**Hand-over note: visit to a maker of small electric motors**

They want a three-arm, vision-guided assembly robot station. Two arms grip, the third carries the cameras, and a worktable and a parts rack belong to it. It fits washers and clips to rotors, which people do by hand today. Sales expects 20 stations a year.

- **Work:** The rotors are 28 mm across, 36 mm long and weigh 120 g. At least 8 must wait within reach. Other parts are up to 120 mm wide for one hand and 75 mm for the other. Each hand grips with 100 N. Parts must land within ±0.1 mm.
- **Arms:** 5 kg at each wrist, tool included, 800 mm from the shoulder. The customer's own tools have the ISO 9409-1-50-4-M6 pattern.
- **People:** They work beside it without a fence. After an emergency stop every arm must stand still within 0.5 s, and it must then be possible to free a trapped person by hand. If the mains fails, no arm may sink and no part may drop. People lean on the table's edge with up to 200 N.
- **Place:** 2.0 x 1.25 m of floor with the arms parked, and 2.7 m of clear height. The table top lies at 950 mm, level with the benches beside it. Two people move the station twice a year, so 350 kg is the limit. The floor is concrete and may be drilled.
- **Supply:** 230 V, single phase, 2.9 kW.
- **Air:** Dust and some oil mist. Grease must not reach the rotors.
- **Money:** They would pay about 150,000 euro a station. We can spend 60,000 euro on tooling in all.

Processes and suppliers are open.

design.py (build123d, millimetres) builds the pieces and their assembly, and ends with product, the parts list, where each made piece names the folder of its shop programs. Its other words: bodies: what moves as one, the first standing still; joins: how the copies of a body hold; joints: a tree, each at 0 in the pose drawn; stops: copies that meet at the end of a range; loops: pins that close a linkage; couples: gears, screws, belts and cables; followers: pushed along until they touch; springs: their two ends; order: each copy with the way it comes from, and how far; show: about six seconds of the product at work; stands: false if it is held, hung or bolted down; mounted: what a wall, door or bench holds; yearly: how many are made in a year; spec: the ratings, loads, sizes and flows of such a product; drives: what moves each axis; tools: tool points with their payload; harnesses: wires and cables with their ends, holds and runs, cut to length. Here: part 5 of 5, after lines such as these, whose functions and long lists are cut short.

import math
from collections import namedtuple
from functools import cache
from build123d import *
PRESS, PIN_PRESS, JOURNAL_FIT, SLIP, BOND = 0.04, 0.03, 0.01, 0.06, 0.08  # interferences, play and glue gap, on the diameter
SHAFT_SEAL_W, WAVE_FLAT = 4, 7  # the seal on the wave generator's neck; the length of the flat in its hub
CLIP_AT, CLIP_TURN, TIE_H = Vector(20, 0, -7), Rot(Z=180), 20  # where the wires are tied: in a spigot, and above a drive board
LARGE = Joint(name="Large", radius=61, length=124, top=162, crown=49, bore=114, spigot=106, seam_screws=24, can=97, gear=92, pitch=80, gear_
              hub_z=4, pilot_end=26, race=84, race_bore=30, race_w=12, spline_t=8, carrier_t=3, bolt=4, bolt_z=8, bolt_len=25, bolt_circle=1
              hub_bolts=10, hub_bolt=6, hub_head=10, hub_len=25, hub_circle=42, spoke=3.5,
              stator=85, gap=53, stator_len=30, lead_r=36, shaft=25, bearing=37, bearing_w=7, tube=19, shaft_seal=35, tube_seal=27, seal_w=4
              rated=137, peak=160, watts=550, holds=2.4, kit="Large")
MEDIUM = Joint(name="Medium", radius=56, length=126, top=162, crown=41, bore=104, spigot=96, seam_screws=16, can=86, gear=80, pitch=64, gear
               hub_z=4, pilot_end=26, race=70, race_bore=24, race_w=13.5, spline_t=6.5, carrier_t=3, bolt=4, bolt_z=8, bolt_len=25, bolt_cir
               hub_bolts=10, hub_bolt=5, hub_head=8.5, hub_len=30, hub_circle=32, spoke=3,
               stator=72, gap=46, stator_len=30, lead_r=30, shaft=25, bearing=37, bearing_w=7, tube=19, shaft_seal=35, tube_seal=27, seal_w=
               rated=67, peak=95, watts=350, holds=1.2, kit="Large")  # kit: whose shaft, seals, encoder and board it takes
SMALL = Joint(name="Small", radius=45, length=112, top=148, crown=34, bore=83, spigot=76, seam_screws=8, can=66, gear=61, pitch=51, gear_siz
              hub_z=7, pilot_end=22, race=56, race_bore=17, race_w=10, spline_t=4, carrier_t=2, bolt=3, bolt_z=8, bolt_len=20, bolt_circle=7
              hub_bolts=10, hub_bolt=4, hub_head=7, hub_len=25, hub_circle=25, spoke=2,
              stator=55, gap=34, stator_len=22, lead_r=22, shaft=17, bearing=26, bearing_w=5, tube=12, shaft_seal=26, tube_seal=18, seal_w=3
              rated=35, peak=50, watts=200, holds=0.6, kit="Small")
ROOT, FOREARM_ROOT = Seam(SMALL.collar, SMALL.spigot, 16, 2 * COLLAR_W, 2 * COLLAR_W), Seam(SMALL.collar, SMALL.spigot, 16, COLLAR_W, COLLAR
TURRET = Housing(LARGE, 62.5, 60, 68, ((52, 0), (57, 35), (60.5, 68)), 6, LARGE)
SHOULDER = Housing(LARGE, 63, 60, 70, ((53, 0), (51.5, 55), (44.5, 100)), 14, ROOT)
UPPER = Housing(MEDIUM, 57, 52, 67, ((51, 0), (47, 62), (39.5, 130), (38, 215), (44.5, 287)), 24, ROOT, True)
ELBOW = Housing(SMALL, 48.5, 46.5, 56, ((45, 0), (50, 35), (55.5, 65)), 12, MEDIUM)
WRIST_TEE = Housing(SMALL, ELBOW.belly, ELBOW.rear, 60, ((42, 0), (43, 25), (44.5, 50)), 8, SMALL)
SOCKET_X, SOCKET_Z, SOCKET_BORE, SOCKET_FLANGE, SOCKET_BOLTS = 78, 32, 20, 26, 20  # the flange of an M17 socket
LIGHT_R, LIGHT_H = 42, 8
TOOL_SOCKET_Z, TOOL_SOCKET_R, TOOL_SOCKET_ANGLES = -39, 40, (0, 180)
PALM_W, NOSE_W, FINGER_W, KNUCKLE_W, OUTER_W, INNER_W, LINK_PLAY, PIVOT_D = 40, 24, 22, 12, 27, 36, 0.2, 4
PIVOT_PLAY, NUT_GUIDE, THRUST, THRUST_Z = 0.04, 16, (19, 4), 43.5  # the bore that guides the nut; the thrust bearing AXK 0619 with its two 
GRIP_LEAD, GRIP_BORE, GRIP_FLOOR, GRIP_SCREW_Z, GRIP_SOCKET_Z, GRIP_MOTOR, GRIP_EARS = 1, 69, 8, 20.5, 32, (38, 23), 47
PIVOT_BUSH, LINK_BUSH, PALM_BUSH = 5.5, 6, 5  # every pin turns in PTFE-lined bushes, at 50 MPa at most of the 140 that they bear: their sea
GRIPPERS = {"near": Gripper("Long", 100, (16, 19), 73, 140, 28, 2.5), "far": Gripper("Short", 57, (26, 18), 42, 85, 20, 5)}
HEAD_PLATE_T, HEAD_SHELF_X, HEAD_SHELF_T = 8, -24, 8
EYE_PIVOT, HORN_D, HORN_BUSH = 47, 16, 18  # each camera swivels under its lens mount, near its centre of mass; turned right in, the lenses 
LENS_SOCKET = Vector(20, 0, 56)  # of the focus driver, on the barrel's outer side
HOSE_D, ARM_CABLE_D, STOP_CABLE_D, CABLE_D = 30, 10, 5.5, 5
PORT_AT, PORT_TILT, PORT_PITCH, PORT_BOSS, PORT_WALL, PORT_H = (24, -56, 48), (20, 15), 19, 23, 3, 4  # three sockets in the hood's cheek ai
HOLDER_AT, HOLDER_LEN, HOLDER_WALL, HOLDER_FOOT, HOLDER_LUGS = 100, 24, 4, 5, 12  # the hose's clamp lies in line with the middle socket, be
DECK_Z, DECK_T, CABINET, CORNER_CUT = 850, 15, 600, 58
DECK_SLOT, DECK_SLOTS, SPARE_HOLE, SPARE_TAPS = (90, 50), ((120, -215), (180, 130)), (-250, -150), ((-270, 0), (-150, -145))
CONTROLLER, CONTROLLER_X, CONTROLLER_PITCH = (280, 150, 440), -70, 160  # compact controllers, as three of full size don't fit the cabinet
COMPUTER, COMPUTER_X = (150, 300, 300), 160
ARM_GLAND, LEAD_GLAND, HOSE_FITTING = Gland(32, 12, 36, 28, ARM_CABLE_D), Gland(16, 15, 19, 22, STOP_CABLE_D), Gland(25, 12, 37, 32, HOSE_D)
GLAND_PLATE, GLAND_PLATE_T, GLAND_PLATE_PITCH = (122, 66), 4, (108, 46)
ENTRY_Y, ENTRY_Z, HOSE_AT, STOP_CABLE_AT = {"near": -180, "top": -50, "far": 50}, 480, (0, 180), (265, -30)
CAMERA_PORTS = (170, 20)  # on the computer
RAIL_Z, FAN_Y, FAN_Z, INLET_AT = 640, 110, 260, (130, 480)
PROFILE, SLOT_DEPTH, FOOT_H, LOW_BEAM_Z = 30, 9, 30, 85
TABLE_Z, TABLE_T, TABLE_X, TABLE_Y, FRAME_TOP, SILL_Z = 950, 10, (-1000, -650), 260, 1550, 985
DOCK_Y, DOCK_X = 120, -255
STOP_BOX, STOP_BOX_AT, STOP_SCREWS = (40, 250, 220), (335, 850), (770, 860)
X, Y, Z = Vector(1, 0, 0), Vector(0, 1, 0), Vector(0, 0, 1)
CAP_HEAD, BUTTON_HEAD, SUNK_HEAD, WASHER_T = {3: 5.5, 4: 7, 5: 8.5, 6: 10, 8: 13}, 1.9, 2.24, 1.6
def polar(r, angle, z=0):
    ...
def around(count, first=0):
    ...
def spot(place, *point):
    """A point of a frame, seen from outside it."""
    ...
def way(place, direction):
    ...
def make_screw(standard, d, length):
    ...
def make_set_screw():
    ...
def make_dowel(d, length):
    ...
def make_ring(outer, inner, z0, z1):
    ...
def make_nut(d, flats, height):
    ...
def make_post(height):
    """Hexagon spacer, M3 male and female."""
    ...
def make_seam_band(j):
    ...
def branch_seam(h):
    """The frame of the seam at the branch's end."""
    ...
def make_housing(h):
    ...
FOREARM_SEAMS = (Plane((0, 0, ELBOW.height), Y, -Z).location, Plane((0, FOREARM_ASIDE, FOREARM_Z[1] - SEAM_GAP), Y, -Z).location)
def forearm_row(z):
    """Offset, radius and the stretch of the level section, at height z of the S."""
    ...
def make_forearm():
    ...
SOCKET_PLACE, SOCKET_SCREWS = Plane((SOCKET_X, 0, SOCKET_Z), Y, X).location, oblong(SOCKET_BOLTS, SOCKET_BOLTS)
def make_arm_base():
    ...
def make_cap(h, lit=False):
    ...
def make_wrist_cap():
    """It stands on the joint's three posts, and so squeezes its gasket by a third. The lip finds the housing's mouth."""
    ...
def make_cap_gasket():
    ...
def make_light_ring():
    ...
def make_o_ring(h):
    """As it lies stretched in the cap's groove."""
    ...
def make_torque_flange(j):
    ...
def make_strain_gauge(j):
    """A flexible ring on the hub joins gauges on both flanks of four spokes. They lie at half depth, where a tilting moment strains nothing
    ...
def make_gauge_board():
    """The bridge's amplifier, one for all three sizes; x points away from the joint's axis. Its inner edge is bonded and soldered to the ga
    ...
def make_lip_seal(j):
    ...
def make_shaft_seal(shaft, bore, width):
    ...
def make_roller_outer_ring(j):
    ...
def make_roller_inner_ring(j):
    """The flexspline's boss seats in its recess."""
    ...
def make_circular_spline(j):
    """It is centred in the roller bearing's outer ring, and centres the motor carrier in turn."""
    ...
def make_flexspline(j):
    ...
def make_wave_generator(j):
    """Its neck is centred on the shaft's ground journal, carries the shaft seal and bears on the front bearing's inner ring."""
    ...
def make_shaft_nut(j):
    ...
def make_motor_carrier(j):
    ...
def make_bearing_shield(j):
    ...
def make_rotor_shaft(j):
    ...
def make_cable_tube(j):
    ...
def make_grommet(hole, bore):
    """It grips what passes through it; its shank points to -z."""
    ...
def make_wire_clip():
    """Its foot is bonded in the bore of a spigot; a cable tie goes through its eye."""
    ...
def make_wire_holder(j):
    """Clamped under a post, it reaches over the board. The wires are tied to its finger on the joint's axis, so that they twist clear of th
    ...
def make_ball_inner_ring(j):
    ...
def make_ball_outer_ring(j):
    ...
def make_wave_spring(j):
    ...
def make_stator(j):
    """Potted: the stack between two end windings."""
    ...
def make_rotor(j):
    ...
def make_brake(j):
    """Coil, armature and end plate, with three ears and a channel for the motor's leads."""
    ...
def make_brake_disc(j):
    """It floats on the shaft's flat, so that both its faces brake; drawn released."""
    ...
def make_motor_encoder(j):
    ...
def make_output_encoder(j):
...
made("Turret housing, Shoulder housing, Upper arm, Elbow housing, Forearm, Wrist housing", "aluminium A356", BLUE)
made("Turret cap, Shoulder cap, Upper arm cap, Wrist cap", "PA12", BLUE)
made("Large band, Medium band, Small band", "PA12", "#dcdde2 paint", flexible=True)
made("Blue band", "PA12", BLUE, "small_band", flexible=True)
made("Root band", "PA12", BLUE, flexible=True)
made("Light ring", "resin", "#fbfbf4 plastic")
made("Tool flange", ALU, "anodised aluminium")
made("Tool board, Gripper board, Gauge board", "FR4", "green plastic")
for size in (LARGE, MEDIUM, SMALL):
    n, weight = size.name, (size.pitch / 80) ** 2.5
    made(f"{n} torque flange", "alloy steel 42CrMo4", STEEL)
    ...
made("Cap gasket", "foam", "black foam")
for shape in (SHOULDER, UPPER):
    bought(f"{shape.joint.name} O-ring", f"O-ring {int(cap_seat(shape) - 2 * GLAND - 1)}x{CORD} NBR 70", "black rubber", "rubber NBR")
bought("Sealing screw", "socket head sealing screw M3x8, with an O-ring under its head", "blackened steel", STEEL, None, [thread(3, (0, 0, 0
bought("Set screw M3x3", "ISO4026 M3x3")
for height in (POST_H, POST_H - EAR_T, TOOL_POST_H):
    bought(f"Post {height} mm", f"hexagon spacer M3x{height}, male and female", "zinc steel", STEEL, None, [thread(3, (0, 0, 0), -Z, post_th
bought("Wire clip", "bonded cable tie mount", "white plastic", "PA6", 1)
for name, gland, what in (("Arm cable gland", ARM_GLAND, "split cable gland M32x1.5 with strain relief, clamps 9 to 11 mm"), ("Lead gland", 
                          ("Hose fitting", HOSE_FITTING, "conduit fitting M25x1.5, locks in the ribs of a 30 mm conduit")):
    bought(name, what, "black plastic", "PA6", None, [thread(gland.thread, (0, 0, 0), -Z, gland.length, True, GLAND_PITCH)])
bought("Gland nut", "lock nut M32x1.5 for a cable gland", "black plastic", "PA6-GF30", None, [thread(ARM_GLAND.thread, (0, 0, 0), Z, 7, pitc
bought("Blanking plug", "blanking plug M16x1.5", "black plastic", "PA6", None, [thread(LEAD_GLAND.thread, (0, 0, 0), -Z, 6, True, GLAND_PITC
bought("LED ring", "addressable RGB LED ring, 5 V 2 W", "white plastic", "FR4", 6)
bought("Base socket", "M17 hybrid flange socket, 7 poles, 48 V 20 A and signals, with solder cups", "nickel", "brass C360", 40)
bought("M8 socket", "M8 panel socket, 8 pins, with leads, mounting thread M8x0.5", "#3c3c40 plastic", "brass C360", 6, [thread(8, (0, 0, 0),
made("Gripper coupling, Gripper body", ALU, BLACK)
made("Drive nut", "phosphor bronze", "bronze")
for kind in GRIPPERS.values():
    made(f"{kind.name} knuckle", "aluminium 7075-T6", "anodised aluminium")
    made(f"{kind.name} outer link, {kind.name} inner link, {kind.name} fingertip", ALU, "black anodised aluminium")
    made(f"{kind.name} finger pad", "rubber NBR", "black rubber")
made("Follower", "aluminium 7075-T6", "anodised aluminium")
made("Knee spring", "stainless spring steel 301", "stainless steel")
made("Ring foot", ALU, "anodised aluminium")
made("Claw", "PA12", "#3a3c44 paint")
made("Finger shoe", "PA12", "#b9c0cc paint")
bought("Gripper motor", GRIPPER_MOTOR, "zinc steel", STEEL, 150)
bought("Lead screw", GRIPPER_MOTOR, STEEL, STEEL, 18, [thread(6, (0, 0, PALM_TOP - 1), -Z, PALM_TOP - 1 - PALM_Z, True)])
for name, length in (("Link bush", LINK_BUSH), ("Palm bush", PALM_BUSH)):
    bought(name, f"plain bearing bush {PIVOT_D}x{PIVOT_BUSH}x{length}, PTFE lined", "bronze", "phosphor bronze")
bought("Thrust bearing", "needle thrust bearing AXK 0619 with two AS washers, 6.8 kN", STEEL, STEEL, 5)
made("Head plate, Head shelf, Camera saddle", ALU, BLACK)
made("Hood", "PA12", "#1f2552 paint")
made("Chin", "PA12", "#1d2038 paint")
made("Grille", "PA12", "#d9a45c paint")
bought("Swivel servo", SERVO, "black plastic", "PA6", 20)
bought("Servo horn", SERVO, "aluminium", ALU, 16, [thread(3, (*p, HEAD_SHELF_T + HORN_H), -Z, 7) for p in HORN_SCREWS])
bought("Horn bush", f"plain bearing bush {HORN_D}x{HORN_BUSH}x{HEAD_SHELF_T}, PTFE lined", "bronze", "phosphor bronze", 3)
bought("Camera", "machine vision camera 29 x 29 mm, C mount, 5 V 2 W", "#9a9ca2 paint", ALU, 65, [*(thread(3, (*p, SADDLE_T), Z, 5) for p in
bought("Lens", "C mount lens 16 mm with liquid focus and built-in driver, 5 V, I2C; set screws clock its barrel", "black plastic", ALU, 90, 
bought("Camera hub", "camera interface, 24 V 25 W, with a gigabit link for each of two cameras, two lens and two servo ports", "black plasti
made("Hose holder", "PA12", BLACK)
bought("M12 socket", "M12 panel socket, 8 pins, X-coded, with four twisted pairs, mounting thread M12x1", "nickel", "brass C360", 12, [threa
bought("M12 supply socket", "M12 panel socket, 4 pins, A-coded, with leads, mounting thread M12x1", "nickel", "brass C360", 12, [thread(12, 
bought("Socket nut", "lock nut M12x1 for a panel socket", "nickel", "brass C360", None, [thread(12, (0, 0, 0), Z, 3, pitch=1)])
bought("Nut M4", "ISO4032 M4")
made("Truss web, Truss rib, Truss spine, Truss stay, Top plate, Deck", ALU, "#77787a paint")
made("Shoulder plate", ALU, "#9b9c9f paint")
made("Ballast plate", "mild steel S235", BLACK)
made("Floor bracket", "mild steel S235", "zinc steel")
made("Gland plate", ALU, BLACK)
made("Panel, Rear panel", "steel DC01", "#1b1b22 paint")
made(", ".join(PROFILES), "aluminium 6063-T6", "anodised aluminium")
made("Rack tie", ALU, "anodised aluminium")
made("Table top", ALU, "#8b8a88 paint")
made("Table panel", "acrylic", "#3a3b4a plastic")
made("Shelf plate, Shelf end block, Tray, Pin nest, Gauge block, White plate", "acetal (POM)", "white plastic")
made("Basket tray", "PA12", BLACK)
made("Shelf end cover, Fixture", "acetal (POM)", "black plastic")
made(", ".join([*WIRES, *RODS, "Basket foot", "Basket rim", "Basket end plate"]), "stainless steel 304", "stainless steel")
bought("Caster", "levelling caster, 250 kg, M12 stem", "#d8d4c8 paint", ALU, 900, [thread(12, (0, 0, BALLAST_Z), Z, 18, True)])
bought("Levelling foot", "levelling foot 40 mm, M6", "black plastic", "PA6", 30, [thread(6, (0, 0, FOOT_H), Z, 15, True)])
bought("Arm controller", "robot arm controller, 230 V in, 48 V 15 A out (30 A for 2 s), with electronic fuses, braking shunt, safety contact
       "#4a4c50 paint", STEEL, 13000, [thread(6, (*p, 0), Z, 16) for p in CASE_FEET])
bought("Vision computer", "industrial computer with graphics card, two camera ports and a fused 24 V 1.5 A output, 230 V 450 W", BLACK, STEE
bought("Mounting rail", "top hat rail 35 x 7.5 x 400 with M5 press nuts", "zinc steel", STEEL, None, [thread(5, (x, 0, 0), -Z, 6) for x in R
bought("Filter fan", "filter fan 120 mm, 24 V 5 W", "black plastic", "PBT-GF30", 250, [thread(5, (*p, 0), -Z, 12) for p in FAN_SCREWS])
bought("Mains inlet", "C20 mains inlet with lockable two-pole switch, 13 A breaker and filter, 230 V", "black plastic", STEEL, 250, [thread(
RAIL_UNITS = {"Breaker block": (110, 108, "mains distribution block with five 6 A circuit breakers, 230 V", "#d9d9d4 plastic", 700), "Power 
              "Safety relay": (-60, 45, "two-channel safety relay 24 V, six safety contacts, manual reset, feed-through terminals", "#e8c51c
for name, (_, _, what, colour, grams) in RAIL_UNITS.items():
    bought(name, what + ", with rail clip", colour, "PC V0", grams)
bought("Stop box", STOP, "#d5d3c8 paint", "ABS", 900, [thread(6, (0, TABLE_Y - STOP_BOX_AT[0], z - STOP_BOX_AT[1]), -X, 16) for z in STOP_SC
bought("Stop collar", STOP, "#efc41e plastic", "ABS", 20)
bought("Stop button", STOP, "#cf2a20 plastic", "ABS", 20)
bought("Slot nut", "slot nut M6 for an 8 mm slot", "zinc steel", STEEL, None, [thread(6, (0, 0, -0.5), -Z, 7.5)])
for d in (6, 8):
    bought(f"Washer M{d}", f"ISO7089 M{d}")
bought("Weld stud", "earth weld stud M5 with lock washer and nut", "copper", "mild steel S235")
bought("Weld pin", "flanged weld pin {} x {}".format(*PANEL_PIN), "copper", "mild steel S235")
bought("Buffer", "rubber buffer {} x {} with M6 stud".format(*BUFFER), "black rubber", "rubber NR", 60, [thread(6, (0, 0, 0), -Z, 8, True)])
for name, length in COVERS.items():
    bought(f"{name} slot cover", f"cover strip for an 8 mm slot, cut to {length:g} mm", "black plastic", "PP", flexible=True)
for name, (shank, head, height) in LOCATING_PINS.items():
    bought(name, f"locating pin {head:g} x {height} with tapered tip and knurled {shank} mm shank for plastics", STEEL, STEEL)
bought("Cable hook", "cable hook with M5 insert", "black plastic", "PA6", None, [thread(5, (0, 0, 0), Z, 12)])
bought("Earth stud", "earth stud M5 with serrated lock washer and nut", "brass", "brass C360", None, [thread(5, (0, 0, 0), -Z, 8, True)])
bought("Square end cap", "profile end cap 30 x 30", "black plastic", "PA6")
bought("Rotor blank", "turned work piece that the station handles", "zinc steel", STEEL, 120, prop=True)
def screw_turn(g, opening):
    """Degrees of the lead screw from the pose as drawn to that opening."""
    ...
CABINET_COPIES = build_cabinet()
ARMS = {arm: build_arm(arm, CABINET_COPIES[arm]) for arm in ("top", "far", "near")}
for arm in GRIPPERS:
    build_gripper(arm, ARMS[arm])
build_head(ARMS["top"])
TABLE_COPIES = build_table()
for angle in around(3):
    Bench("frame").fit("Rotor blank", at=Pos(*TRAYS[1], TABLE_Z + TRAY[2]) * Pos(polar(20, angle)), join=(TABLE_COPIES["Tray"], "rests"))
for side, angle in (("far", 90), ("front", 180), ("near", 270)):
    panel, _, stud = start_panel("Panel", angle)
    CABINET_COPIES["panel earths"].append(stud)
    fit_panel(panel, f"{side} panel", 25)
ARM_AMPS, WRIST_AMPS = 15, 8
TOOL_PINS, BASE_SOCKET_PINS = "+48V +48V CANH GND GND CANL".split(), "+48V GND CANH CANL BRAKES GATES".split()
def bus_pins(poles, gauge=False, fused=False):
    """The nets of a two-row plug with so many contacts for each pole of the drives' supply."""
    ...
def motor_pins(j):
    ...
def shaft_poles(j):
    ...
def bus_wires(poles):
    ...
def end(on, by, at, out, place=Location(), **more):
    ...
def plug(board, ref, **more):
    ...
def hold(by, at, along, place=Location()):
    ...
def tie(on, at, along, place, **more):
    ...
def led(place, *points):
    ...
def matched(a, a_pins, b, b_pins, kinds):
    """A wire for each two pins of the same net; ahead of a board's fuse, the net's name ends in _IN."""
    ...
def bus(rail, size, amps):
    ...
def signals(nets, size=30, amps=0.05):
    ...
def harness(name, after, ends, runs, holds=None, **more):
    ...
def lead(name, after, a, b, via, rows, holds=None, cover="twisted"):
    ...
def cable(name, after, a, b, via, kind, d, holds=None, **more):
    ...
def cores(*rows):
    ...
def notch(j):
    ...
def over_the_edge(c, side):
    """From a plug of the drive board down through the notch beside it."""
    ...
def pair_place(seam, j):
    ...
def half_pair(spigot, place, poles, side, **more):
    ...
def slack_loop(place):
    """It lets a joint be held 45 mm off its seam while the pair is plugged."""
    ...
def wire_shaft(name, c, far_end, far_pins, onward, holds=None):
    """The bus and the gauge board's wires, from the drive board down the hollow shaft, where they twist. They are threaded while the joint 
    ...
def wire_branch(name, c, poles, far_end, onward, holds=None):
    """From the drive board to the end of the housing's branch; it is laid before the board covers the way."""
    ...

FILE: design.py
def wire_motor(name, c):
    """The amps are those of rated torque; the larger motors have two wires and contacts a phase."""
    j, frame, pins = c["joint"], c["frame"], motor_pins(c["joint"])
    size, length = (22, 50) if j is SMALL else (20, 55)
    amps = round(j.watts / (math.sqrt(1.5) * 48) / pins.count("PHASE_U"), 1)
    ends = {"drive": plug(c["board"], "J3", fitted_in_place=True, after=c["holder"]), "motor": end(c["stator"], "lead", (-j.lead_r, 0, j.stator_end), Z, frame),
            "brake": end(c["brake"], "solder", polar(j.brake / 2, 150, j.carrier_end + 4), polar(1, 150), frame)}
    runs = [["drive", length, *over_the_edge(c, -1), "fork"], ["fork", 39, *led(frame, (-j.lead_r, 0, j.carrier_end + 1)), "motor"], ["fork", 34, *led(frame, polar(j.brake / 2 + 9, 166, j.carrier_end + 6)), "brake"]]
    phases = {net: (f"AWG{size} {colour}", amps) for net, colour in zip(pins, ("red", "white", "black"))}
    harness(name, c["brake"], ends, runs, {"fork": {"at": spot(frame, -notch(j), 0, j.board_z), "along": way(frame, Z)}},
            wires=matched("drive", pins, "motor", [net for net in pins if net in phases], phases) + matched("drive", pins, "brake", ["BRAKES", "BRAKE"], {"BRAKES": ("AWG24 orange", 0.15), "BRAKE": ("AWG24 brown", 0.15)}))


def wire_arm(arm, c):
    joints, f = c["joints"], c["frames"]
    j1, j2, j3, j4, j5, j6 = joints
    root, forearm_end = j3["frame"] * branch_seam(UPPER), f[4] * FOREARM_SEAMS[1]
    clip = lambda name, seam, **more: {"clip": tie(name, CLIP_AT, Z, seam * CLIP_TURN, **more)}
    pairs = {k: (joint["flange"], pair_place(joint["seam"], joint["joint"]), shaft_poles(joint["joint"])) for k, joint in enumerate(joints[:5], 1)} | {4: (c["forearm"], pair_place(forearm_end, SMALL), 2)}
    for (k, (spigot, place, poles)), joint in zip(pairs.items(), joints):
        onward, holds = [100 if poles == 3 else 90], None
        if joint is j4:
            onward, holds = [298, *led(f[4], *((0, forearm_row(z)[0], z) for z in (110, 190, 260))), "clip", 85], clip(c["clip"], forearm_end, after=f"@{arm} forearm")
        wire_shaft(f"{arm} J{k} shaft", joint, half_pair(spigot, place, poles, -1), bus_pins(poles), [*onward, *slack_loop(place)], holds)
    wire_shaft(f"{arm} J6 shaft", j6, plug(c["board"], "J1"), TOOL_PINS, [58, *led(f[6], (-6, 3, -44), (-15, -4, -49), (-7, -12, -52))])
    for k, shaft, length in ((1, 2, 135), (4, 3, 130), (5, 4, 110), (6, 5, 110)):
        _, place, poles = pairs[shaft]
        wire_branch(f"{arm} J{k} branch", joints[k - 1], poles, half_pair(*pairs[shaft], 1, mates=f"{arm} J{shaft} shaft.next"), [length, spot(place, -1, 23, -6)])
    pair = (j3["housing"], pair_place(root, ROOT), 3)
    wire_branch(f"{arm} J2 branch", j2, 3, half_pair(*pair, 1, mates=f"{arm} J3 branch.next"), [140, spot(pair[1], -2, 24, -12)])
    wire_branch(f"{arm} J3 branch", j3, 3, half_pair(*pair, -1),
                [345, *led(j3["frame"], (MEDIUM.can / 2 + 8, 0, MEDIUM.brake_z), (130, 0, UPPER.height - 10)), "clip", 95, *slack_loop(pair[1])], clip(j3["clip"], root))
    pins = bus_pins(3)
    harness(f"{arm} base lead", c["socket"], {"socket": end(c["socket"], "solder", (0, 0, -18), -Z, f[0] * SOCKET_PLACE, mm2=2.5), "next": half_pair(*pairs[1], 1, mates=f"{arm} J1 shaft.next")},
            [{"via": ["socket", 90, *led(pairs[1][1], (-20, 16, -18), (-14, 34, -8)), "next"], "cover": "twisted"}],
            wires=[[net, f"socket.{BASE_SOCKET_PINS.index(net) + 1}", *rest] for net, _, *rest in matched("socket", pins, "next", pins, bus_wires(3))])
    for k, joint in enumerate(joints, 1):
        wire_motor(f"{arm} J{k} motor", joint)
    lamp = Vector(-LIGHT_R - 3.5, 0, LARGE.top - LIGHT_H)
    lead(f"{arm} lamp", c["last"], plug(j1["board"], "J4", fitted_in_place=True), end(j1["lamp"], "lead", lamp, -Z, j1["frame"]),
         [110, *led(j1["frame"], (-8, 14, lamp.Z - 4), (-24, -14, lamp.Z - 8), (-40, -12, lamp.Z - 18))], signals("+5V GND LAMP", 28, 0.4))
    for socket, ref, rail, angle in zip(c["tool sockets"], ("J2", "J3"), ("+24V_A", "+24V_B"), TOOL_SOCKET_ANGLES):
        lead(f"{arm} tool socket {ref}", socket, plug(c["board"], ref, fitted_in_place=True, keyed="either serves"),
             end(socket, "lead", polar(TOOL_SOCKET_R - 6, angle, TOOL_SOCKET_Z), -polar(1, angle), f[6]), [30], bus(rail, 24, 1.5))


# Where the fitter leads the thin cable along a working arm: from the gripper to the forearm's strap, to the upper arm's, and to the deck. Its slack takes the whole turns of J6, J4 and J1.
LEAD_CUTS = {"near": (720, 1000, 1520), "far": (720, 1000, 1650)}
LEAD_WAYS = {"near": ([(-600, -195, 1275), (-510, -140, 1270), (-480, -160, 1360), (-570, -220, 1430), (-660, -275, 1450), (-645, -335, 1440)],
                      [(-565, -435, 1420), (-510, -410, 1340), (-430, -310, 1170), (-320, -220, 1080), (-240, -330, 1200), (-220, -390, 1350)],
                      [(-80, -320, 1285), (10, -250, 1275), (110, -130, 1140), (130, 20, 940), (250, -40, 875), (280, -240, 870), (170, -290, 940)]),
             "far": ([(-630, 75, 1220), (-530, 170, 1170), (-500, 220, 1250), (-575, 125, 1340), (-555, 65, 1385)], [(-470, 175, 1402), (-400, 110, 1270), (-330, 130, 1130), (-260, 190, 1230)],
                     [(-110, 225, 1175), (-20, 130, 1000), (60, -40, 870), (170, -90, 860), (230, 30, 880)])}


def wire_gripper(arm, c, controller, lid_at, gland, gland_at):
    f, socket = c["frames"][6], c["grip socket"]
    lead(f"{arm} gripper supply", c["grip board"], plug(c["grip board"], "J1", fitted_in_place=True), end(socket, "lead", (0, 0, -6), -Z, f * GRIP_SOCKET),
         [190, *led(f, polar(23, 295, GRIP_SOCKET_Z + 2), polar(25, 335, GRIP_SOCKET_Z), *(polar(26, a, GRIP_SOCKET_Z - 6) for a in (15, 60)), polar(25, 100, GRIP_SOCKET_Z))], bus("+24V", 24, 1))
    lead(f"{arm} gripper motor", c["grip board"], plug(c["grip board"], "J2"), end(c["grip motor"], "lead", polar(GRIP_MOTOR[0] / 2, 300, GRIP_SOCKET_Z - 6), polar(1, 300), f),
         [135, *led(f, polar(27, 275, GRIP_SOCKET_Z - 7), polar(25, 235, GRIP_SOCKET_Z - 6), polar(25, 200, GRIP_SOCKET_Z))], signals("MOTOR_A MOTOR_B", 26, 0.7) + signals("+3V3 GND ENC_A ENC_B"))
    holds = {"forearm": hold(c["straps"][1], *forearm_eye(CABLE_D), c["frames"][4]), "upper arm": hold(c["straps"][0], *upper_eye(CABLE_D), c["joints"][2]["frame"]), "deck": hold(gland, gland_at, Z)}
    via = [item for cut, points, name in zip(LEAD_CUTS[arm], LEAD_WAYS[arm], holds) for item in (cut, *points, name)]
    cable(f"{arm} gripper lead", OPEN_CABINET, end(socket, "M8 8", (0, 0, 3), Z, f * GRIP_SOCKET, exit=way(f, -Z)), end(controller, "M12 5", lid_at, Z, fitted_in_place=True),
          [*via, 330], "4x0.25 screened robot cable", CABLE_D, holds, cores=cores(("+24V", "brown", 1), ("GND", "blue", 1), ("CANH", "white", 0.05), ("CANL", "black", 0.05)))


# Where the fitter leads the hose, and its cut lengths: from the head to the forearm, on to the upper arm, and down to the deck.
HOSE_WAY = [570, (5, -160, 1815), (35, -100, 1840), (80, -45, 1865), (140, -10, 1860), (185, -30, 1800), (185, -105, 1742), "forearm",
            780, (70, -255, 1673), (-25, -290, 1617), (-65, -285, 1525), (-45, -270, 1420), (30, -245, 1330), (100, -170, 1345), "upper arm",
            1100, (200, 60, 1310), (330, 180, 1220), (380, 290, 1070), (240, 270, 1010), (40, 190, 1000)]


def wire_head(c):
    f, hub = c["frames"][6], c["frames"][6] * SHELF_PLACE
    port = lambda name, by, s, **more: end(c["hub"], by, HUB_AT + Vector(s * HUB_PORTS[name][0], HUB_PORTS[name][1], HUB_SIZE[2]), Z, hub, row=way(hub, Y), **more)
    for s, servo, seat, camera, mount, lens, barrel in c["eyes"]:
        lead(f"{servo} lead", c["eyes done"], port("servo", "JST PH 3", s, keyed="either port serves"), end(servo, "lead", (0, -24, -16), -Y, seat),
             [100, *led(f, (2, s * 12, 48), (SHELF_MIDDLE, s * 16, 57), (-46, s * 26, 66))], signals("+12V GND DATA", 26, 0.5))
        lead(f"{camera} lead", c["eyes done"], port("camera", "JST GH 4", s, keyed="either port serves"), end(camera, "JST GH 4", spot(LENS_PLACE, 0, 0, 12), -Y, mount, row=way(mount, X)),
             [70, *led(f, (14, s * 5, 40), (26, s * 18, 46))], signals("+5V GND USB_P USB_N", 28, 0.4))
        lead(f"{lens} lead", c["eyes done"], port("lens", "JST SH 4", s, keyed="either port serves"), end(lens, "JST SH 4", LENS_SOCKET, -Z, barrel, row=way(barrel, Y)),
             [110, *led(f, (4, s * 24, 50), (2, s * 42, 72), (16, s * 54, 90))], signals("+5V GND SDA SCL", 30, 0.2))
    pairs = [(f"{pair}_{pole}", f"AWG28 {shade} PTFE flex", 0.05) for pair, colour in zip(("DA", "DB", "DD", "DC"), ("orange", "green", "brown", "blue")) for pole, shade in zip("NP" if pair == "DC" else "PN", ("white", colour))]
    for k, (name, place) in enumerate(PORTS.items()):
        x, (by, rows) = place.position.X, ("JST PH 2", signals("+24V GND", 24, 1)) if name == "supply" else ("JST GH 8", pairs)
        lead(f"Hood {name} lead", c["eyes done"], port("socket", by, k - 1, fitted_in_place=True, keyed="labelled with its socket"), end(c["ports"][name], "lead", (0, -2, -8), -(Y + Z * 0.6).normalized(), f * place),
             [(88, 100, 125)[k], *led(f, (x - 4, 6 * k - 14, 18), (x + 2, -28, 26), (x + 5, -36, 48))], rows)
    holds = {"fan": {"at": spot(f * PORT_PLACE, 0, 0, HOLDER_AT - HOLDER_LEN / 2), "along": way(f * PORT_PLACE, Z)},
             "head": hold(c["hose holder"], (0, 0, HOLDER_AT), Z, f * PORT_PLACE), "forearm": hold(c["straps"][1], *forearm_eye(HOSE_D), c["frames"][4]),
             "upper arm": hold(c["straps"][0], *upper_eye(HOSE_D), c["joints"][2]["frame"]), "deck": hold(CABINET_COPIES["hose fitting"], (*HOSE_AT, DECK_Z + 20), Z),
             "fork": {"at": (*HOSE_AT, DECK_Z - 40), "along": Z}}
    ends, cables, runs = {}, [], [["fan", HOLDER_LEN / 2, "head"], {"via": ["head", *HOSE_WAY, "deck"], "cover": "conduit 22"}, ["deck", 60, "fork"]]
    for k, (name, place) in enumerate(PORTS.items(), -1):
        supply, below = name == "supply", name + " at the computer"
        ends[name] = end(c["ports"][name], "M12 4" if supply else "M12 8", (0, 0, PORT_H), Z, f * place, keyed="labelled with its socket")
        ends[below] = end(CABINET_COPIES["cases"][3], "M8 4" if supply else "RJ45", (CAMERA_PORTS[0], CAMERA_PORTS[1] + 25 * k, FLOOR_Z + COMPUTER[2]), Z, keyed="labelled with its socket", fitted_in_place=True)
        runs += [[name, 52 if k else 45, "fan"], ["fork", 480, below]]
        cables.append({"from": name, "to": below, **({"kind": "2x0.34 robot cable", "d": 4.5, "cores": [["+24V", "1", "1", "brown", 1], ["GND", "3", "3", "blue", 1]]} if supply else {"kind": "Cat6 robot cable", "d": 6})})
    harness("Camera hose", OPEN_CABINET, ends, runs, holds, cables=cables)

def wire_cabinet(c):
    wall, lid, computer_lid = CABINET / 2, FLOOR_Z + CONTROLLER[2], FLOOR_Z + COMPUTER[2]

    def terminal(unit, shift, out, by="ferrule", rise=0, **more):
        at = Vector(wall - 72, 0, rise) if out == -X else Vector(wall - 35, 0, 45 * out.Z)
        return end(c[unit], by, at + Vector(0, RAIL_UNITS[unit][0] + shift, RAIL_Z), out, row=Y, **more)

    def mains(amps):
        return cores(("L", "brown", amps), ("N", "blue", amps), ("PE", "green-yellow", 0))

    low_volts, earth = [("+24V", "0.5 mm2 red", 1), ("0V", "0.5 mm2 blue", 1)], "1.5 mm2 green-yellow"
    channels, code = ["STOP_A", "STOP_A_BACK", "STOP_B", "STOP_B_BACK"], ["JOINT_1", "JOINT_2", "JOINT_4"]
    control = lambda *nets: cores(*((net, colour, 0.05) for net, colour in zip(nets, "white brown green yellow grey pink blue red black violet grey-pink red-blue".split())))
    inlet = Vector(wall - 45, *INLET_AT)
    cable("Mains cord", None, end(c["inlet"], "C19", inlet + Vector(48.5, 0, -14), X), {"by": "open", "at": (wall + 260, INLET_AT[0], 6), "out": -X}, [565, (wall + 130, INLET_AT[0], 250)], "3x1.5 mains cable", 8, cores=mains(12.6))
    lead("Mains feed", OPEN_CABINET, end(c["inlet"], "spade 6.3", inlet + Z * 15, -X, row=Y, pitch=14), terminal("Breaker block", 35, -Z), [130, inlet + Vector(-35, 8, 50)], [("L", "1.5 mm2 brown", 12.6), ("N", "1.5 mm2 blue", 12.6)], cover="sleeve")
    lead("Earth of the inlet", OPEN_CABINET, end(c["inlet"], "flag 6.3", inlet - Z * 32, -Z), end(c["earths"][4], "ring M5", (*MAIN_EARTHS["inlet"], FLOOR_Z + 5), -Y, row=Z), [385, (248, 40, 200)], [("PE", earth, 0)], cover="sleeve")
    lead("Earth of the breakers", OPEN_CABINET, terminal("Breaker block", 50, -Z), end(c["earths"][5], "ring M5", (*MAIN_EARTHS["breakers"], FLOOR_Z + 5), polar(1, 115), row=Z), [535, (262, 190, 520), (250, 190, 200)], [("PE", earth, 0)], cover="sleeve")
    for angle, on_panel, on_floor in zip(around(4), c["panel earths"], c["earths"]):
        turn = Rot(Z=angle)
        lead(f"Earth of {on_panel}", OPEN_CABINET, end(on_panel, "ring M5", (wall - 5, *PANEL_EARTH_AT), -Z, turn, row=way(turn, -X)), end(on_floor, "ring M5", (*EARTH_AT, FLOOR_Z + 5), polar(1, 50), turn, row=Z),
             [270, spot(turn, 282, 200, 180)], [("PE", earth, 0)], cover="sleeve")
    lead("Earth of the deck", OPEN_CABINET, terminal("Breaker block", 50, Z), end(c["deck earth"], "ring M5", (*EARTH_AT, DECK_Z - DECK_T - 5), Y, row=-Z), [175, (262, 195, 780)], [("PE", earth, 0)], cover="sleeve")
    lead("Supply feed", OPEN_CABINET, terminal("Breaker block", -42, -Z), terminal("Power supply", 0, -Z), [90], [("L", "1 mm2 brown", 0.6), ("N", "1 mm2 blue", 0.6), ("PE", "1 mm2 green-yellow", 0)], cover="sleeve")
    cable("Computer feed", OPEN_CABINET, terminal("Breaker block", -20, -Z), end(c["cases"][3], "C13", (COMPUTER_X - 40, 90, computer_lid), Z), [215], "3x1 mains cable", 6.5, cores=mains(2))
    lead("Relay feed", OPEN_CABINET, terminal("Power supply", -15, Z), terminal("Safety relay", 10, Z), [70], low_volts)
    lead("Switch feed", OPEN_CABINET, terminal("Power supply", 10, Z), terminal("Ethernet switch", 20, Z), [200, (wall - 35, -50, RAIL_Z + 105)], low_volts)
    for s, fan in zip((-1, 1), c["fans"]):
        lead(f"{fan} lead", OPEN_CABINET, terminal("Power supply", 12 * s, -X), end(fan, "lead", (wall - 19, s * (FAN_Y - 60), FAN_Z + 40), Y * -s), [405, (205, 10 + 12 * s, 590), (270, 10 * s, 480), (280, 10 * s, 340)],
             [("+24V", "AWG22 red", 0.2), ("0V", "AWG22 black", 0.2)])
    cable("Computer link", OPEN_CABINET, terminal("Ethernet switch", 28, -X, "RJ45", -10), end(c["cases"][3], "RJ45", (COMPUTER_X - 30, -107, computer_lid), Z), [235], "Cat6", 5.5)
    lengths = {"near": (655, 395, 230, 840), "far": (585, 445, 420, 880), "top": (600, 375, 290, 985)}
    for (arm, (feed, to_stop, link, outside)), case, (x, y) in zip(lengths.items(), c["cases"], CASES):
        s = y / CONTROLLER_PITCH
        cable(f"{arm} controller feed", OPEN_CABINET, terminal("Breaker block", 30 * s, Z), end(case, "C13", (x - 90, y, lid), Z), [feed, (190, 110 + 30 * s, 780), (40, 60 + 70 * s, 780)], "3x1 mains cable", 6.5, cores=mains(3.4))
        cable(f"{arm} controller stop", OPEN_CABINET, terminal("Safety relay", 0, -X, rise=14 * s, pitch=3.5), end(case, "M12 8", (x, y, lid), Z, keyed="labelled with its arm"), [to_stop, (60, y * 0.7 - 20, 700)], "8x0.14 cable", CABLE_D,
              cores=control(*channels, *code, f"RELEASE_{arm.upper()}"))
        cable(f"{arm} controller link", OPEN_CABINET, terminal("Ethernet switch", 18 * s - 10, -X, "RJ45", 10, keyed="any port serves"), end(case, "RJ45", (x + 90, y, lid), Z), [link], "Cat6", 5.5)
        socket, entry = spot(ARMS[arm]["frames"][0], SOCKET_X + 12, 0, SOCKET_Z), ENTRY_Y[arm]
        over = 230 * s or entry
        cable(f"{arm} arm cable", OPEN_CABINET, end(ARMS[arm]["socket"], "M17 7", socket, X, amps=20), end(case, "M17 7", (x + CONTROLLER[0] / 2, max(entry, y - 60), ENTRY_Z), X, amps=20),
              [outside, socket + Vector(145, (over - socket.Y) / 4, -15), (wall - 80, over, DECK_Z + 50), (wall + 70, over, DECK_Z + 15), (wall + 125, (over + entry) / 2, 660), (wall + 125, entry, ENTRY_Z), "entry", 200],
              "7x0.5 screened robot cable", ARM_CABLE_D, {"entry": hold(c["entries"][arm], (wall + 9.5, entry, ENTRY_Z), X)},
              cores=cores(("+48V", "red 2.5 mm2", ARM_AMPS), ("GND", "black 2.5 mm2", ARM_AMPS), ("CANH", "yellow 0.25 mm2", 0.05), ("CANL", "green 0.25 mm2", 0.05),
                          ("BRAKES", "orange", 0.8), ("GATES", "violet", 0.05), ("PE", "green-yellow 2.5 mm2", 0)))
    beside = PROFILE / 2 + CABLE_D / 2 + 0.5
    ties = {"beam": {"tie": TABLE_COPIES["sides"][3], "at": (sum(TABLE_X) / 2, TABLE_Y + beside, LOW_SIDE_Z + 9), "along": X},
            "dock": {"tie": TABLE_COPIES["ties"][1], "at": (DOCK_X - 120, DOCK_Y + beside, LOW_BEAM_Z - 9), "along": X}, "floor": hold(c["stop gland"], (*STOP_CABLE_AT, FLOOR_Z + 3.5), Z)}
    cable("Stop button cable", OPEN_CABINET, end(TABLE_COPIES["stop"], "M12 12", (TABLE_X[0] - (PROFILE + STOP_BOX[0]) / 2, STOP_BOX_AT[0], STOP_BOX_AT[1] - STOP_BOX[2] / 2), -Z), terminal("Safety relay", 0, -Z, pitch=3.5),
          [710, (TABLE_X[0], TABLE_Y + 25, 300), "beam", 530, (TABLE_X[1] + 40, TABLE_Y + 35, 90), "dock", 715, (DOCK_X + 40, DOCK_Y + beside, 60), (100, 40, 30), "floor", 480, (255, -20, ENTRY_Z)], "12x0.14 cable", STOP_CABLE_D, ties,
          cores=control(*channels, *code, *(f"RELEASE_{arm.upper()}" for arm in lengths), "RESET", "RESET_BACK"))


OPEN_CABINET = "@basket"  # the last step before the side panels go on
for arm, arm_copies in ARMS.items():
    wire_arm(arm, arm_copies)
for arm, case, (x, y), gland, slot in zip(GRIPPERS, CABINET_COPIES["cases"], CASES, CABINET_COPIES["lead glands"], DECK_SLOTS):
    wire_gripper(arm, ARMS[arm], case, (x + 45, y + 35, FLOOR_Z + CONTROLLER[2]), gland, (*slot, DECK_Z - DECK_T - GLAND_PLATE_T - 3.5))
wire_head(ARMS["top"])
wire_cabinet(CABINET_COPIES)


def angles(arm, *values):
    return {f"{arm} J{k}": value for k, value in enumerate(values, 1)}


def copies(piece, shape):
    return [place * shape for place in PLACES[piece]]


if __name__ == "__main__":
    assembly = Compound(children=[
        *copies("Ballast plate", make_ballast_plate()),  # Ballast plate
        *copies("Caster", make_caster()),  # Caster
        *copies("Cabinet post", make_profile("Cabinet post")),  # Cabinet post
        *copies("Cap screw M8x35", make_screw("ISO4762", 8, 35)),  # Cap screw M8x35
        *copies("Earth stud", make_earth_stud()),  # Earth stud
        *copies("Arm controller", make_case(CONTROLLER)),  # Arm controller
        *copies("Vision computer", make_case(COMPUTER)),  # Vision computer
        *copies("Cap screw M6x30", make_screw("ISO4762", 6, 30)),  # Cap screw M6x30
        *copies("Deck", make_deck()),  # Deck
        *copies("Lead gland", make_gland(LEAD_GLAND)),  # Lead gland
        *copies("Gland plate", make_gland_plate()),  # Gland plate
        *copies("Blanking plug", make_blanking_plug()),  # Blanking plug
        *copies("Truss web", make_truss_web()),  # Truss web
        *copies("Truss spine", make_truss_spine()),  # Truss spine
        *copies("Truss rib", make_truss_rib()),  # Truss rib
        *copies("Countersunk screw M6x25", make_screw("ISO10642", 6, 25)),  # Countersunk screw M6x25
        *copies("Truss stay", make_truss_stay()),  # Truss stay
        *copies("Cap screw M6x25", make_screw("ISO4762", 6, 25)),  # Cap screw M6x25
        *copies("Shoulder plate", make_shoulder_plate()),  # Shoulder plate
        *copies("Cap screw M6x20", make_screw("ISO4762", 6, 20)),  # Cap screw M6x20
        *copies("Top plate", make_top_plate()),  # Top plate
        *copies("Cap screw M8x20", make_screw("ISO4762", 8, 20)),  # Cap screw M8x20
        *copies("Hose fitting", make_gland(HOSE_FITTING)),  # Hose fitting
        *copies("Floor bracket", make_floor_bracket()),  # Floor bracket
        *copies("Washer M8", make_ring(16, 8.4, 0, WASHER_T)),  # Washer M8
        *copies("Rear panel", make_panel(rear=True)),  # Rear panel
        *copies("Weld pin", make_weld_pin()),  # Weld pin
        *copies("Weld stud", make_earth_stud(welded=True)),  # Weld stud
        *copies("Arm cable gland", make_gland(ARM_GLAND)),  # Arm cable gland
        *copies("Gland nut", make_nut(ARM_GLAND.thread, 41, 7)),  # Gland nut
        *copies("Cable hook", make_cable_hook()),  # Cable hook
        *copies("Mounting rail", make_din_rail()),  # Mounting rail
        *copies("Breaker block", make_rail_unit(RAIL_UNITS["Breaker block"][1])),  # Breaker block
        *copies("Power supply", make_rail_unit(RAIL_UNITS["Power supply"][1])),  # Power supply
        *copies("Safety relay", make_rail_unit(RAIL_UNITS["Safety relay"][1])),  # Safety relay
        *copies("Ethernet switch", make_rail_unit(RAIL_UNITS["Ethernet switch"][1])),  # Ethernet switch
        *copies("Filter fan", make_fan()),  # Filter fan
        *copies("Mains inlet", make_mains_inlet()),  # Mains inlet
        *copies("Button screw M5x8", make_screw("ISO7380", 5, 8)),  # Button screw M5x8
        *copies("Button screw M5x12", make_screw("ISO7380", 5, 12)),  # Button screw M5x12
        *copies("Button screw M5x10", make_screw("ISO7380", 5, 10)),  # Button screw M5x10
        *copies("Turret housing", make_housing(TURRET)),  # Turret housing
        *copies("Large motor carrier", make_motor_carrier(LARGE)),  # Large motor carrier
        *copies("Large stator", make_stator(LARGE)),  # Large stator
        *copies("Large rotor shaft", make_rotor_shaft(LARGE)),  # Large rotor shaft
        *copies("Large rotor", make_rotor(LARGE)),  # Large rotor
        *copies("Large ball bearing inner ring", make_ball_inner_ring(LARGE)),  # Large ball bearing inner ring
        *copies("Large ball bearing outer ring", make_ball_outer_ring(LARGE)),  # Large ball bearing outer ring
        *copies("Large wave spring", make_wave_spring(LARGE)),  # Large wave spring
        *copies("Large bearing shield", make_bearing_shield(LARGE)),  # Large bearing shield
        *copies("Large shaft seal", make_shaft_seal(LARGE.shoulder, LARGE.shaft_seal, SHAFT_SEAL_W)),  # Large shaft seal
        *copies("Large wave generator", make_wave_generator(LARGE)),  # Large wave generator
        *copies("Large shaft nut", make_shaft_nut(LARGE)),  # Large shaft nut
        *copies("Large tube seal", make_shaft_seal(LARGE.tube, LARGE.tube_seal, LARGE.seal_w)),  # Large tube seal
        *copies("Large brake", make_brake(LARGE)),  # Large brake
        *copies("Large brake disc", make_brake_disc(LARGE)),  # Large brake disc
        *copies("Large motor encoder ring", make_motor_encoder(LARGE)),  # Large motor encoder ring
        *copies("Set screw M3x3", make_set_screw()),  # Set screw M3x3
        *copies("Large circular spline", make_circular_spline(LARGE)),  # Large circular spline
        *copies("Large flexspline", make_flexspline(LARGE)),  # Large flexspline
        *copies("Large roller bearing outer ring", make_roller_outer_ring(LARGE)),  # Large roller bearing outer ring
        *copies("Large roller bearing inner ring", make_roller_inner_ring(LARGE)),  # Large roller bearing inner ring
        *copies("Cap screw M4x25", make_screw("ISO4762", 4, 25)),  # Cap screw M4x25
        *copies("Large lip seal", make_lip_seal(LARGE)),  # Large lip seal
        *copies("Large torque flange", make_torque_flange(LARGE)),  # Large torque flange
        *copies("Dowel 4x10", make_dowel(4, 10)),  # Dowel 4x10
        *copies("Large cable tube", make_cable_tube(LARGE)),  # Large cable tube
        *copies("Large strain gauge ring", make_strain_gauge(LARGE)),  # Large strain gauge ring
        *copies("Gauge board", make_gauge_board()),  # Gauge board
        *copies("Large grommet", make_grommet(LARGE.tube_bore, LARGE.bundle)),  # Large grommet
        *copies("Large output encoder ring", make_output_encoder(LARGE)),  # Large output encoder ring
        *copies("Large drive board", make_drive_board(LARGE)),  # Large drive board
        *copies("Large encoder reader", make_encoder_reader(LARGE)),  # Large encoder reader
        *copies("Large wire holder", make_wire_holder(LARGE)),  # Large wire holder
        *copies("Post 18 mm", make_post(18)),  # Post 18 mm
        *copies("Post 20 mm", make_post(20)),  # Post 20 mm
        *copies("Shoulder housing", make_housing(SHOULDER)),  # Shoulder housing
        *copies("Upper arm", make_housing(UPPER)),  # Upper arm
        *copies("Wire clip", make_wire_clip()),  # Wire clip
        *copies("Medium motor carrier", make_motor_carrier(MEDIUM)),  # Medium motor carrier
        *copies("Medium stator", make_stator(MEDIUM)),  # Medium stator
        *copies("Medium rotor", make_rotor(MEDIUM)),  # Medium rotor
        *copies("Medium bearing shield", make_bearing_shield(MEDIUM)),  # Medium bearing shield
        *copies("Medium wave generator", make_wave_generator(MEDIUM)),  # Medium wave generator
        *copies("Medium brake", make_brake(MEDIUM)),  # Medium brake
        *copies("Medium brake disc", make_brake_disc(MEDIUM)),  # Medium brake disc
        *copies("Medium circular spline", make_circular_spline(MEDIUM)),  # Medium circular spline
        *copies("Medium flexspline", make_flexspline(MEDIUM)),  # Medium flexspline
        *copies("Medium roller bearing outer ring", make_roller_outer_ring(MEDIUM)),  # Medium roller bearing outer ring
        *copies("Medium roller bearing inner ring", make_roller_inner_ring(MEDIUM)),  # Medium roller bearing inner ring
        *copies("Medium lip seal", make_lip_seal(MEDIUM)),  # Medium lip seal
        *copies("Medium torque flange", make_torque_flange(MEDIUM)),  # Medium torque flange
        *copies("Medium strain gauge ring", make_strain_gauge(MEDIUM)),  # Medium strain gauge ring
        *copies("Cap screw M5x30", make_screw("ISO4762", 5, 30)),  # Cap screw M5x30
        *copies("Elbow housing", make_housing(ELBOW)),  # Elbow housing
        *copies("Small motor carrier", make_motor_carrier(SMALL)),  # Small motor carrier
        *copies("Small stator", make_stator(SMALL)),  # Small stator
        *copies("Small rotor shaft", make_rotor_shaft(SMALL)),  # Small rotor shaft
        *copies("Small rotor", make_rotor(SMALL)),  # Small rotor
        *copies("Small ball bearing inner ring", make_ball_inner_ring(SMALL)),  # Small ball bearing inner ring
        *copies("Small ball bearing outer ring", make_ball_outer_ring(SMALL)),  # Small ball bearing outer ring
        *copies("Small wave spring", make_wave_spring(SMALL)),  # Small wave spring
        *copies("Small bearing shield", make_bearing_shield(SMALL)),  # Small bearing shield
        *copies("Small shaft seal", make_shaft_seal(SMALL.shoulder, SMALL.shaft_seal, SHAFT_SEAL_W)),  # Small shaft seal
        *copies("Small wave generator", make_wave_generator(SMALL)),  # Small wave generator
        *copies("Small shaft nut", make_shaft_nut(SMALL)),  # Small shaft nut
        *copies("Small tube seal", make_shaft_seal(SMALL.tube, SMALL.tube_seal, SMALL.seal_w)),  # Small tube seal
        *copies("Small brake", make_brake(SMALL)),  # Small brake
        *copies("Small brake disc", make_brake_disc(SMALL)),  # Small brake disc
        *copies("Small motor encoder ring", make_motor_encoder(SMALL)),  # Small motor encoder ring
        *copies("Small circular spline", make_circular_spline(SMALL)),  # Small circular spline
        *copies("Small flexspline", make_flexspline(SMALL)),  # Small flexspline
        *copies("Small roller bearing outer ring", make_roller_outer_ring(SMALL)),  # Small roller bearing outer ring
        *copies("Small roller bearing inner ring", make_roller_inner_ring(SMALL)),  # Small roller bearing inner ring
        *copies("Cap screw M3x20", make_screw("ISO4762", 3, 20)),  # Cap screw M3x20
        *copies("Small lip seal", make_lip_seal(SMALL)),  # Small lip seal
        *copies("Small torque flange", make_torque_flange(SMALL)),  # Small torque flange
        *copies("Small cable tube", make_cable_tube(SMALL)),  # Small cable tube
        *copies("Small strain gauge ring", make_strain_gauge(SMALL)),  # Small strain gauge ring
        *copies("Small grommet", make_grommet(SMALL.tube_bore, SMALL.bundle)),  # Small grommet
        *copies("Small output encoder ring", make_output_encoder(SMALL)),  # Small output encoder ring
        *copies("Small drive board", make_drive_board(SMALL)),  # Small drive board
        *copies("Small encoder reader", make_encoder_reader(SMALL)),  # Small encoder reader
        *copies("Small wire holder", make_wire_holder(SMALL)),  # Small wire holder
        *copies("Wrist housing", make_housing(WRIST_TEE)),  # Wrist housing
        *copies("Dowel 5x16", make_dowel(5, 16)),  # Dowel 5x16
        *copies("Arm base", make_arm_base()),  # Arm base
        *copies("Cap screw M8x25", make_screw("ISO4762", 8, 25)),  # Cap screw M8x25
        *copies("Base socket", make_socket(SOCKET_BORE - 0.5, 18, 21, 12, SOCKET_FLANGE)),  # Base socket
        *copies("Cap screw M3x8", make_screw("ISO4762", 3, 8)),  # Cap screw M3x8
        *copies("Countersunk screw M4x12", make_screw("ISO10642", 4, 12)),  # Countersunk screw M4x12
        *copies("Large band", make_seam_band(LARGE)),  # Large band
        *copies("Button screw M3x6", make_screw("ISO7380", 3, 6)),  # Button screw M3x6
        *copies("Blue band", make_seam_band(SMALL)),  # Blue band
        *copies("Root band", make_seam_band(ROOT)),  # Root band
        *copies("Medium band", make_seam_band(MEDIUM)),  # Medium band
        *copies("Forearm", make_forearm()),  # Forearm
        *copies("Small band", make_seam_band(SMALL)),  # Small band
        *copies("Tool flange", make_tool_flange()),  # Tool flange
        *copies("Post 5 mm", make_post(5)),  # Post 5 mm
        *copies("Tool board", make_tool_board()),  # Tool board
        *copies("Button screw M3x5", make_screw("ISO7380", 3, 5)),  # Button screw M3x5
        *copies("M8 socket", make_socket(8, 6, 11, 3)),  # M8 socket
        *copies("Dowel 6x12", make_dowel(6, 12)),  # Dowel 6x12
        *copies("Turret cap", make_cap(TURRET, lit=True)),  # Turret cap
        *copies("Large O-ring", make_o_ring(SHOULDER)),  # Large O-ring
        *copies("LED ring", make_ring(98, 2 * LIGHT_R + 0.4, LARGE.top - LIGHT_H, LARGE.top - LIGHT_H + 2.5)),  # LED ring
        *copies("Light ring", make_light_ring()),  # Light ring
        *copies("Sealing screw", make_screw("ISO4762", 3, 8)),  # Sealing screw
        *copies("Shoulder cap", make_cap(SHOULDER)),  # Shoulder cap
        *copies("Upper arm cap", make_cap(UPPER)),  # Upper arm cap
        *copies("Medium O-ring", make_o_ring(UPPER)),  # Medium O-ring
        *copies("Wrist cap", make_wrist_cap()),  # Wrist cap
        *copies("Cap gasket", make_cap_gasket()),  # Cap gasket
        *copies("Upper arm hose strap", make_upper_arm_strap(HOSE_D)),  # Upper arm hose strap
        *copies("Forearm hose strap", make_forearm_strap(HOSE_D)),  # Forearm hose strap
        *copies("Upper arm cable strap", make_upper_arm_strap(CABLE_D)),  # Upper arm cable strap
        *copies("Forearm cable strap", make_forearm_strap(CABLE_D)),  # Forearm cable strap
        *copies("Gripper coupling", make_gripper_coupling()),  # Gripper coupling
        *copies("Cap screw M6x12", make_screw("ISO4762", 6, 12)),  # Cap screw M6x12
        *copies("Gripper board", make_tool_board()),  # Gripper board
        *copies("Gripper body", make_gripper_body()),  # Gripper body
        *copies("Drive nut", make_drive_nut()),  # Drive nut
        *copies("Palm bush", make_ring(PIVOT_BUSH + PRESS, PIVOT_D + PIVOT_PLAY, 0, PALM_BUSH)),  # Palm bush
        *copies("Link bush", make_ring(PIVOT_BUSH + PRESS, PIVOT_D + PIVOT_PLAY, 0, LINK_BUSH)),  # Link bush
        *copies("Long knuckle", make_knuckle(GRIPPERS["near"])),  # Long knuckle
        *copies("Dowel 4x24", make_dowel(4, 24)),  # Dowel 4x24
        *copies("Long inner link", make_inner_link(GRIPPERS["near"])),  # Long inner link
        *copies("Follower", make_follower()),  # Follower
        *copies("Long fingertip", make_fingertip(GRIPPERS["near"])),  # Long fingertip
        *copies("Button screw M3x12", make_screw("ISO7380", 3, 12)),  # Button screw M3x12
        *copies("Long finger pad", make_finger_pad(GRIPPERS["near"])),  # Long finger pad
        *copies("Finger shoe", make_finger_shoe()),  # Finger shoe
        *copies("Dowel 4x35", make_dowel(4, 35)),  # Dowel 4x35
        *copies("Long outer link", make_outer_link(GRIPPERS["near"])),  # Long outer link
        *copies("Knee spring", make_knee_spring()),  # Knee spring
        *copies("Dowel 4x26", make_dowel(4, 26)),  # Dowel 4x26
        *copies("Thrust bearing", make_ring(THRUST[0], 6.2, 0, THRUST[1])),  # Thrust bearing
        *copies("Gripper motor", make_gripper_motor()),  # Gripper motor
        *copies("Lead screw", make_lead_screw()),  # Lead screw
        *copies("Button screw M3x8", make_screw("ISO7380", 3, 8)),  # Button screw M3x8
        *copies("Short knuckle", make_knuckle(GRIPPERS["far"])),  # Short knuckle
        *copies("Short inner link", make_inner_link(GRIPPERS["far"])),  # Short inner link
        *copies("Short fingertip", make_fingertip(GRIPPERS["far"])),  # Short fingertip
        *copies("Short finger pad", make_finger_pad(GRIPPERS["far"])),  # Short finger pad
        *copies("Ring foot", make_ring_foot()),  # Ring foot
        *copies("Claw", make_claw()),  # Claw
        *copies("Dowel 3x30", make_dowel(3, 30)),  # Dowel 3x30
        *copies("Short outer link", make_outer_link(GRIPPERS["far"])),  # Short outer link
        *copies("Head plate", make_head_plate()),  # Head plate
        *copies("Camera hub", make_camera_hub()),  # Camera hub
        *copies("Head shelf", make_head_shelf()),  # Head shelf
        *copies("Horn bush", make_ring(HORN_BUSH + PRESS, HORN_D + PIVOT_PLAY, 0, HEAD_SHELF_T)),  # Horn bush
        *copies("Cap screw M4x16", make_screw("ISO4762", 4, 16)),  # Cap screw M4x16
        *copies("Cap screw M6x16", make_screw("ISO4762", 6, 16)),  # Cap screw M6x16
        *copies("Swivel servo", make_servo()),  # Swivel servo
        *copies("Servo horn", make_servo_horn()),  # Servo horn
        *copies("Camera saddle", make_saddle()),  # Camera saddle
        *copies("Camera", make_camera()),  # Camera
        *copies("Countersunk screw M3x8", make_screw("ISO10642", 3, 8)),  # Countersunk screw M3x8
        *copies("Lens", make_lens()),  # Lens
        *copies("Hood", make_hood()),  # Hood
        *copies("M12 socket", make_socket(12, 8, 16, PORT_H)),  # M12 socket
        *copies("M12 supply socket", make_socket(12, 8, 16, PORT_H)),  # M12 supply socket
        *copies("Socket nut", make_nut(12, 14, 3)),  # Socket nut
        *copies("Hose holder", make_hose_holder()),  # Hose holder
        *copies("Nut M4", make_nut(4, 7, 3.2)),  # Nut M4
        *copies("Chin", make_chin()),  # Chin
        *copies("Grille", make_grille()),  # Grille
        *copies("Table top", make_table_top()),  # Table top
        *copies("Table beam", make_profile("Table beam")),  # Table beam
        *copies("Near frame post", make_profile("Near frame post")),  # Near frame post
        *copies("Near table leg", make_profile("Near table leg")),  # Near table leg
        *copies("Table panel", make_table_panel()),  # Table panel
        *copies("Cross beam", make_profile("Cross beam")),  # Cross beam
        *copies("Docking beam", make_profile("Docking beam")),  # Docking beam
        *copies("Far frame post", make_profile("Far frame post")),  # Far frame post
        *copies("Far table leg", make_profile("Far table leg")),  # Far table leg
        *copies("Side beam", make_profile("Side beam")),  # Side beam
        *copies("Cap screw M6x35", make_screw("ISO4762", 6, 35)),  # Cap screw M6x35
        *copies("Levelling foot", make_levelling_foot()),  # Levelling foot
        *copies("Square end cap", make_end_cap()),  # Square end cap
        *copies("Stop box", make_stop_box()),  # Stop box
        *copies("Stop collar", make_stop_collar()),  # Stop collar
        *copies("Stop button", make_stop_button()),  # Stop button
        *copies("Docking tie", make_profile("Docking tie")),  # Docking tie
        *copies("Shelf plate", make_shelf_plate()),  # Shelf plate
        *copies("Shelf end", make_profile("Shelf end")),  # Shelf end
        *copies("Slot nut", make_slot_nut()),  # Slot nut
        *copies("Shelf rail", make_profile("Shelf rail")),  # Shelf rail
        *copies("Shelf end block", make_end_block("Shelf end block")),  # Shelf end block
        *copies("Shelf end cover", make_end_block("Shelf end cover")),  # Shelf end cover
        *copies("Washer M6", make_ring(12, 6.4, 0, WASHER_T)),  # Washer M6
        *copies("Table rail", make_profile("Table rail")),  # Table rail
        *copies("Fixture", make_nest("Fixture")),  # Fixture
        *copies("Cap screw M4x30", make_screw("ISO4762", 4, 30)),  # Cap screw M4x30
        *copies("Side pin", make_locating_pin("Side pin")),  # Side pin
        *copies("Tray", make_nest("Tray")),  # Tray
        *copies("Pin nest", make_nest("Pin nest")),  # Pin nest
        *copies("Nest pin", make_locating_pin("Nest pin")),  # Nest pin
        *copies("Gauge block", make_nest("Gauge block")),  # Gauge block
        *copies("Cap screw M4x55", make_screw("ISO4762", 4, 55)),  # Cap screw M4x55
        *copies("White plate", make_nest("White plate")),  # White plate
        *copies("Rotor blank", make_rotor_blank()),  # Rotor blank
        *copies("Rack runner", make_profile("Rack runner")),  # Rack runner
        *copies("Rack end", make_profile("Rack end")),  # Rack end
        *copies("Near rack rail", make_profile("Near rack rail")),  # Near rack rail
        *copies("Tall rack leg", make_profile("Tall rack leg")),  # Tall rack leg
        *copies("Short rack leg", make_profile("Short rack leg")),  # Short rack leg
        *copies("Far rack rail", make_profile("Far rack rail")),  # Far rack rail
        *copies("Buffer", make_buffer()),  # Buffer
        *copies("Rack stretcher", make_profile("Rack stretcher")),  # Rack stretcher
        *copies("Rack brace", make_profile("Rack brace")),  # Rack brace
        *copies("Rack tie", make_rack_tie()),  # Rack tie
        *copies("Post slot cover", make_slot_cover("Post")),  # Post slot cover
        *copies("Beam slot cover", make_slot_cover("Beam")),  # Beam slot cover
        *copies("Shelf end slot cover", make_slot_cover("Shelf end")),  # Shelf end slot cover
        *copies("Shelf rail slot cover", make_slot_cover("Shelf rail")),  # Shelf rail slot cover
        *copies("Table rail slot cover", make_slot_cover("Table rail")),  # Table rail slot cover
        *copies("Rack end slot cover", make_slot_cover("Rack end")),  # Rack end slot cover
        *copies("Rack rail slot cover", make_slot_cover("Rack rail")),  # Rack rail slot cover
        *copies("Basket cross rib", make_basket_wire("Basket cross rib")),  # Basket cross rib
        *copies("Basket floor wire", make_basket_rod("Basket floor wire")),  # Basket floor wire
        *copies("Basket end wire", make_basket_rod("Basket end wire")),  # Basket end wire
        *copies("Basket hoop", make_basket_wire("Basket hoop")),  # Basket hoop
        *copies("Basket foot", make_basket_foot()),  # Basket foot
        *copies("Basket rim", make_basket_rim()),  # Basket rim
        *copies("Basket end plate", make_basket_end_plate()),  # Basket end plate
        *copies("Basket tray", make_basket_tray()),  # Basket tray
        *copies("Panel", make_panel()),  # Panel
    ])

product = {
    "name": "Three-arm vision-guided assembly robot station",
    "yearly": 20,
    "pieces": PIECES,
    "bodies": BODIES,
    "joins": JOINS,
    "joints": JOINTS,
    "stops": STOPS,
    "springs": SPRINGS,
    "followers": FOLLOWERS,
    "couples": COUPLES,
    "loops": LOOPS,
    "drives": DRIVES,
    "tools": TOOLS,
    "order": ORDER,
    "harnesses": HARNESSES,
    "stands": False,
    "mounted": [name for name in BODIES["frame"] if name.startswith("Floor bracket")],  # each takes an M10 anchor
    "show": [{"move": {**angles("top", 60, -33, 2, -35, 25, 35), **angles("near", -6.3, -10.7, 20.3, -2.6, 11.3, -19), **angles("far", -5.1, -12, -0.5, -2.6, 8.1, -10),
                       "far grip": screw_turn(GRIPPERS["far"], 40)}, "seconds": 2.2},
             {"move": {**angles("top", 45, -45, 11, -35, 31, 28), **angles("near", -4.99, -29.16, 32.83, -2.3, 6.14, -46.3), **angles("far", -14.4, -10.6, -4.3, -7, 5.1, -18.5),
                       "far grip": screw_turn(GRIPPERS["far"], 68)}, "seconds": 2.2},
             {"move": {"near grip": screw_turn(GRIPPERS["near"], 52), "near camera swivel": -3, "far camera swivel": 3}, "seconds": 1.2}],
    "spec": {"grams": 280000, "volts": 230, "watts": 2900, "mates": [["Tool flange-1", "PCD 50"]]},
}
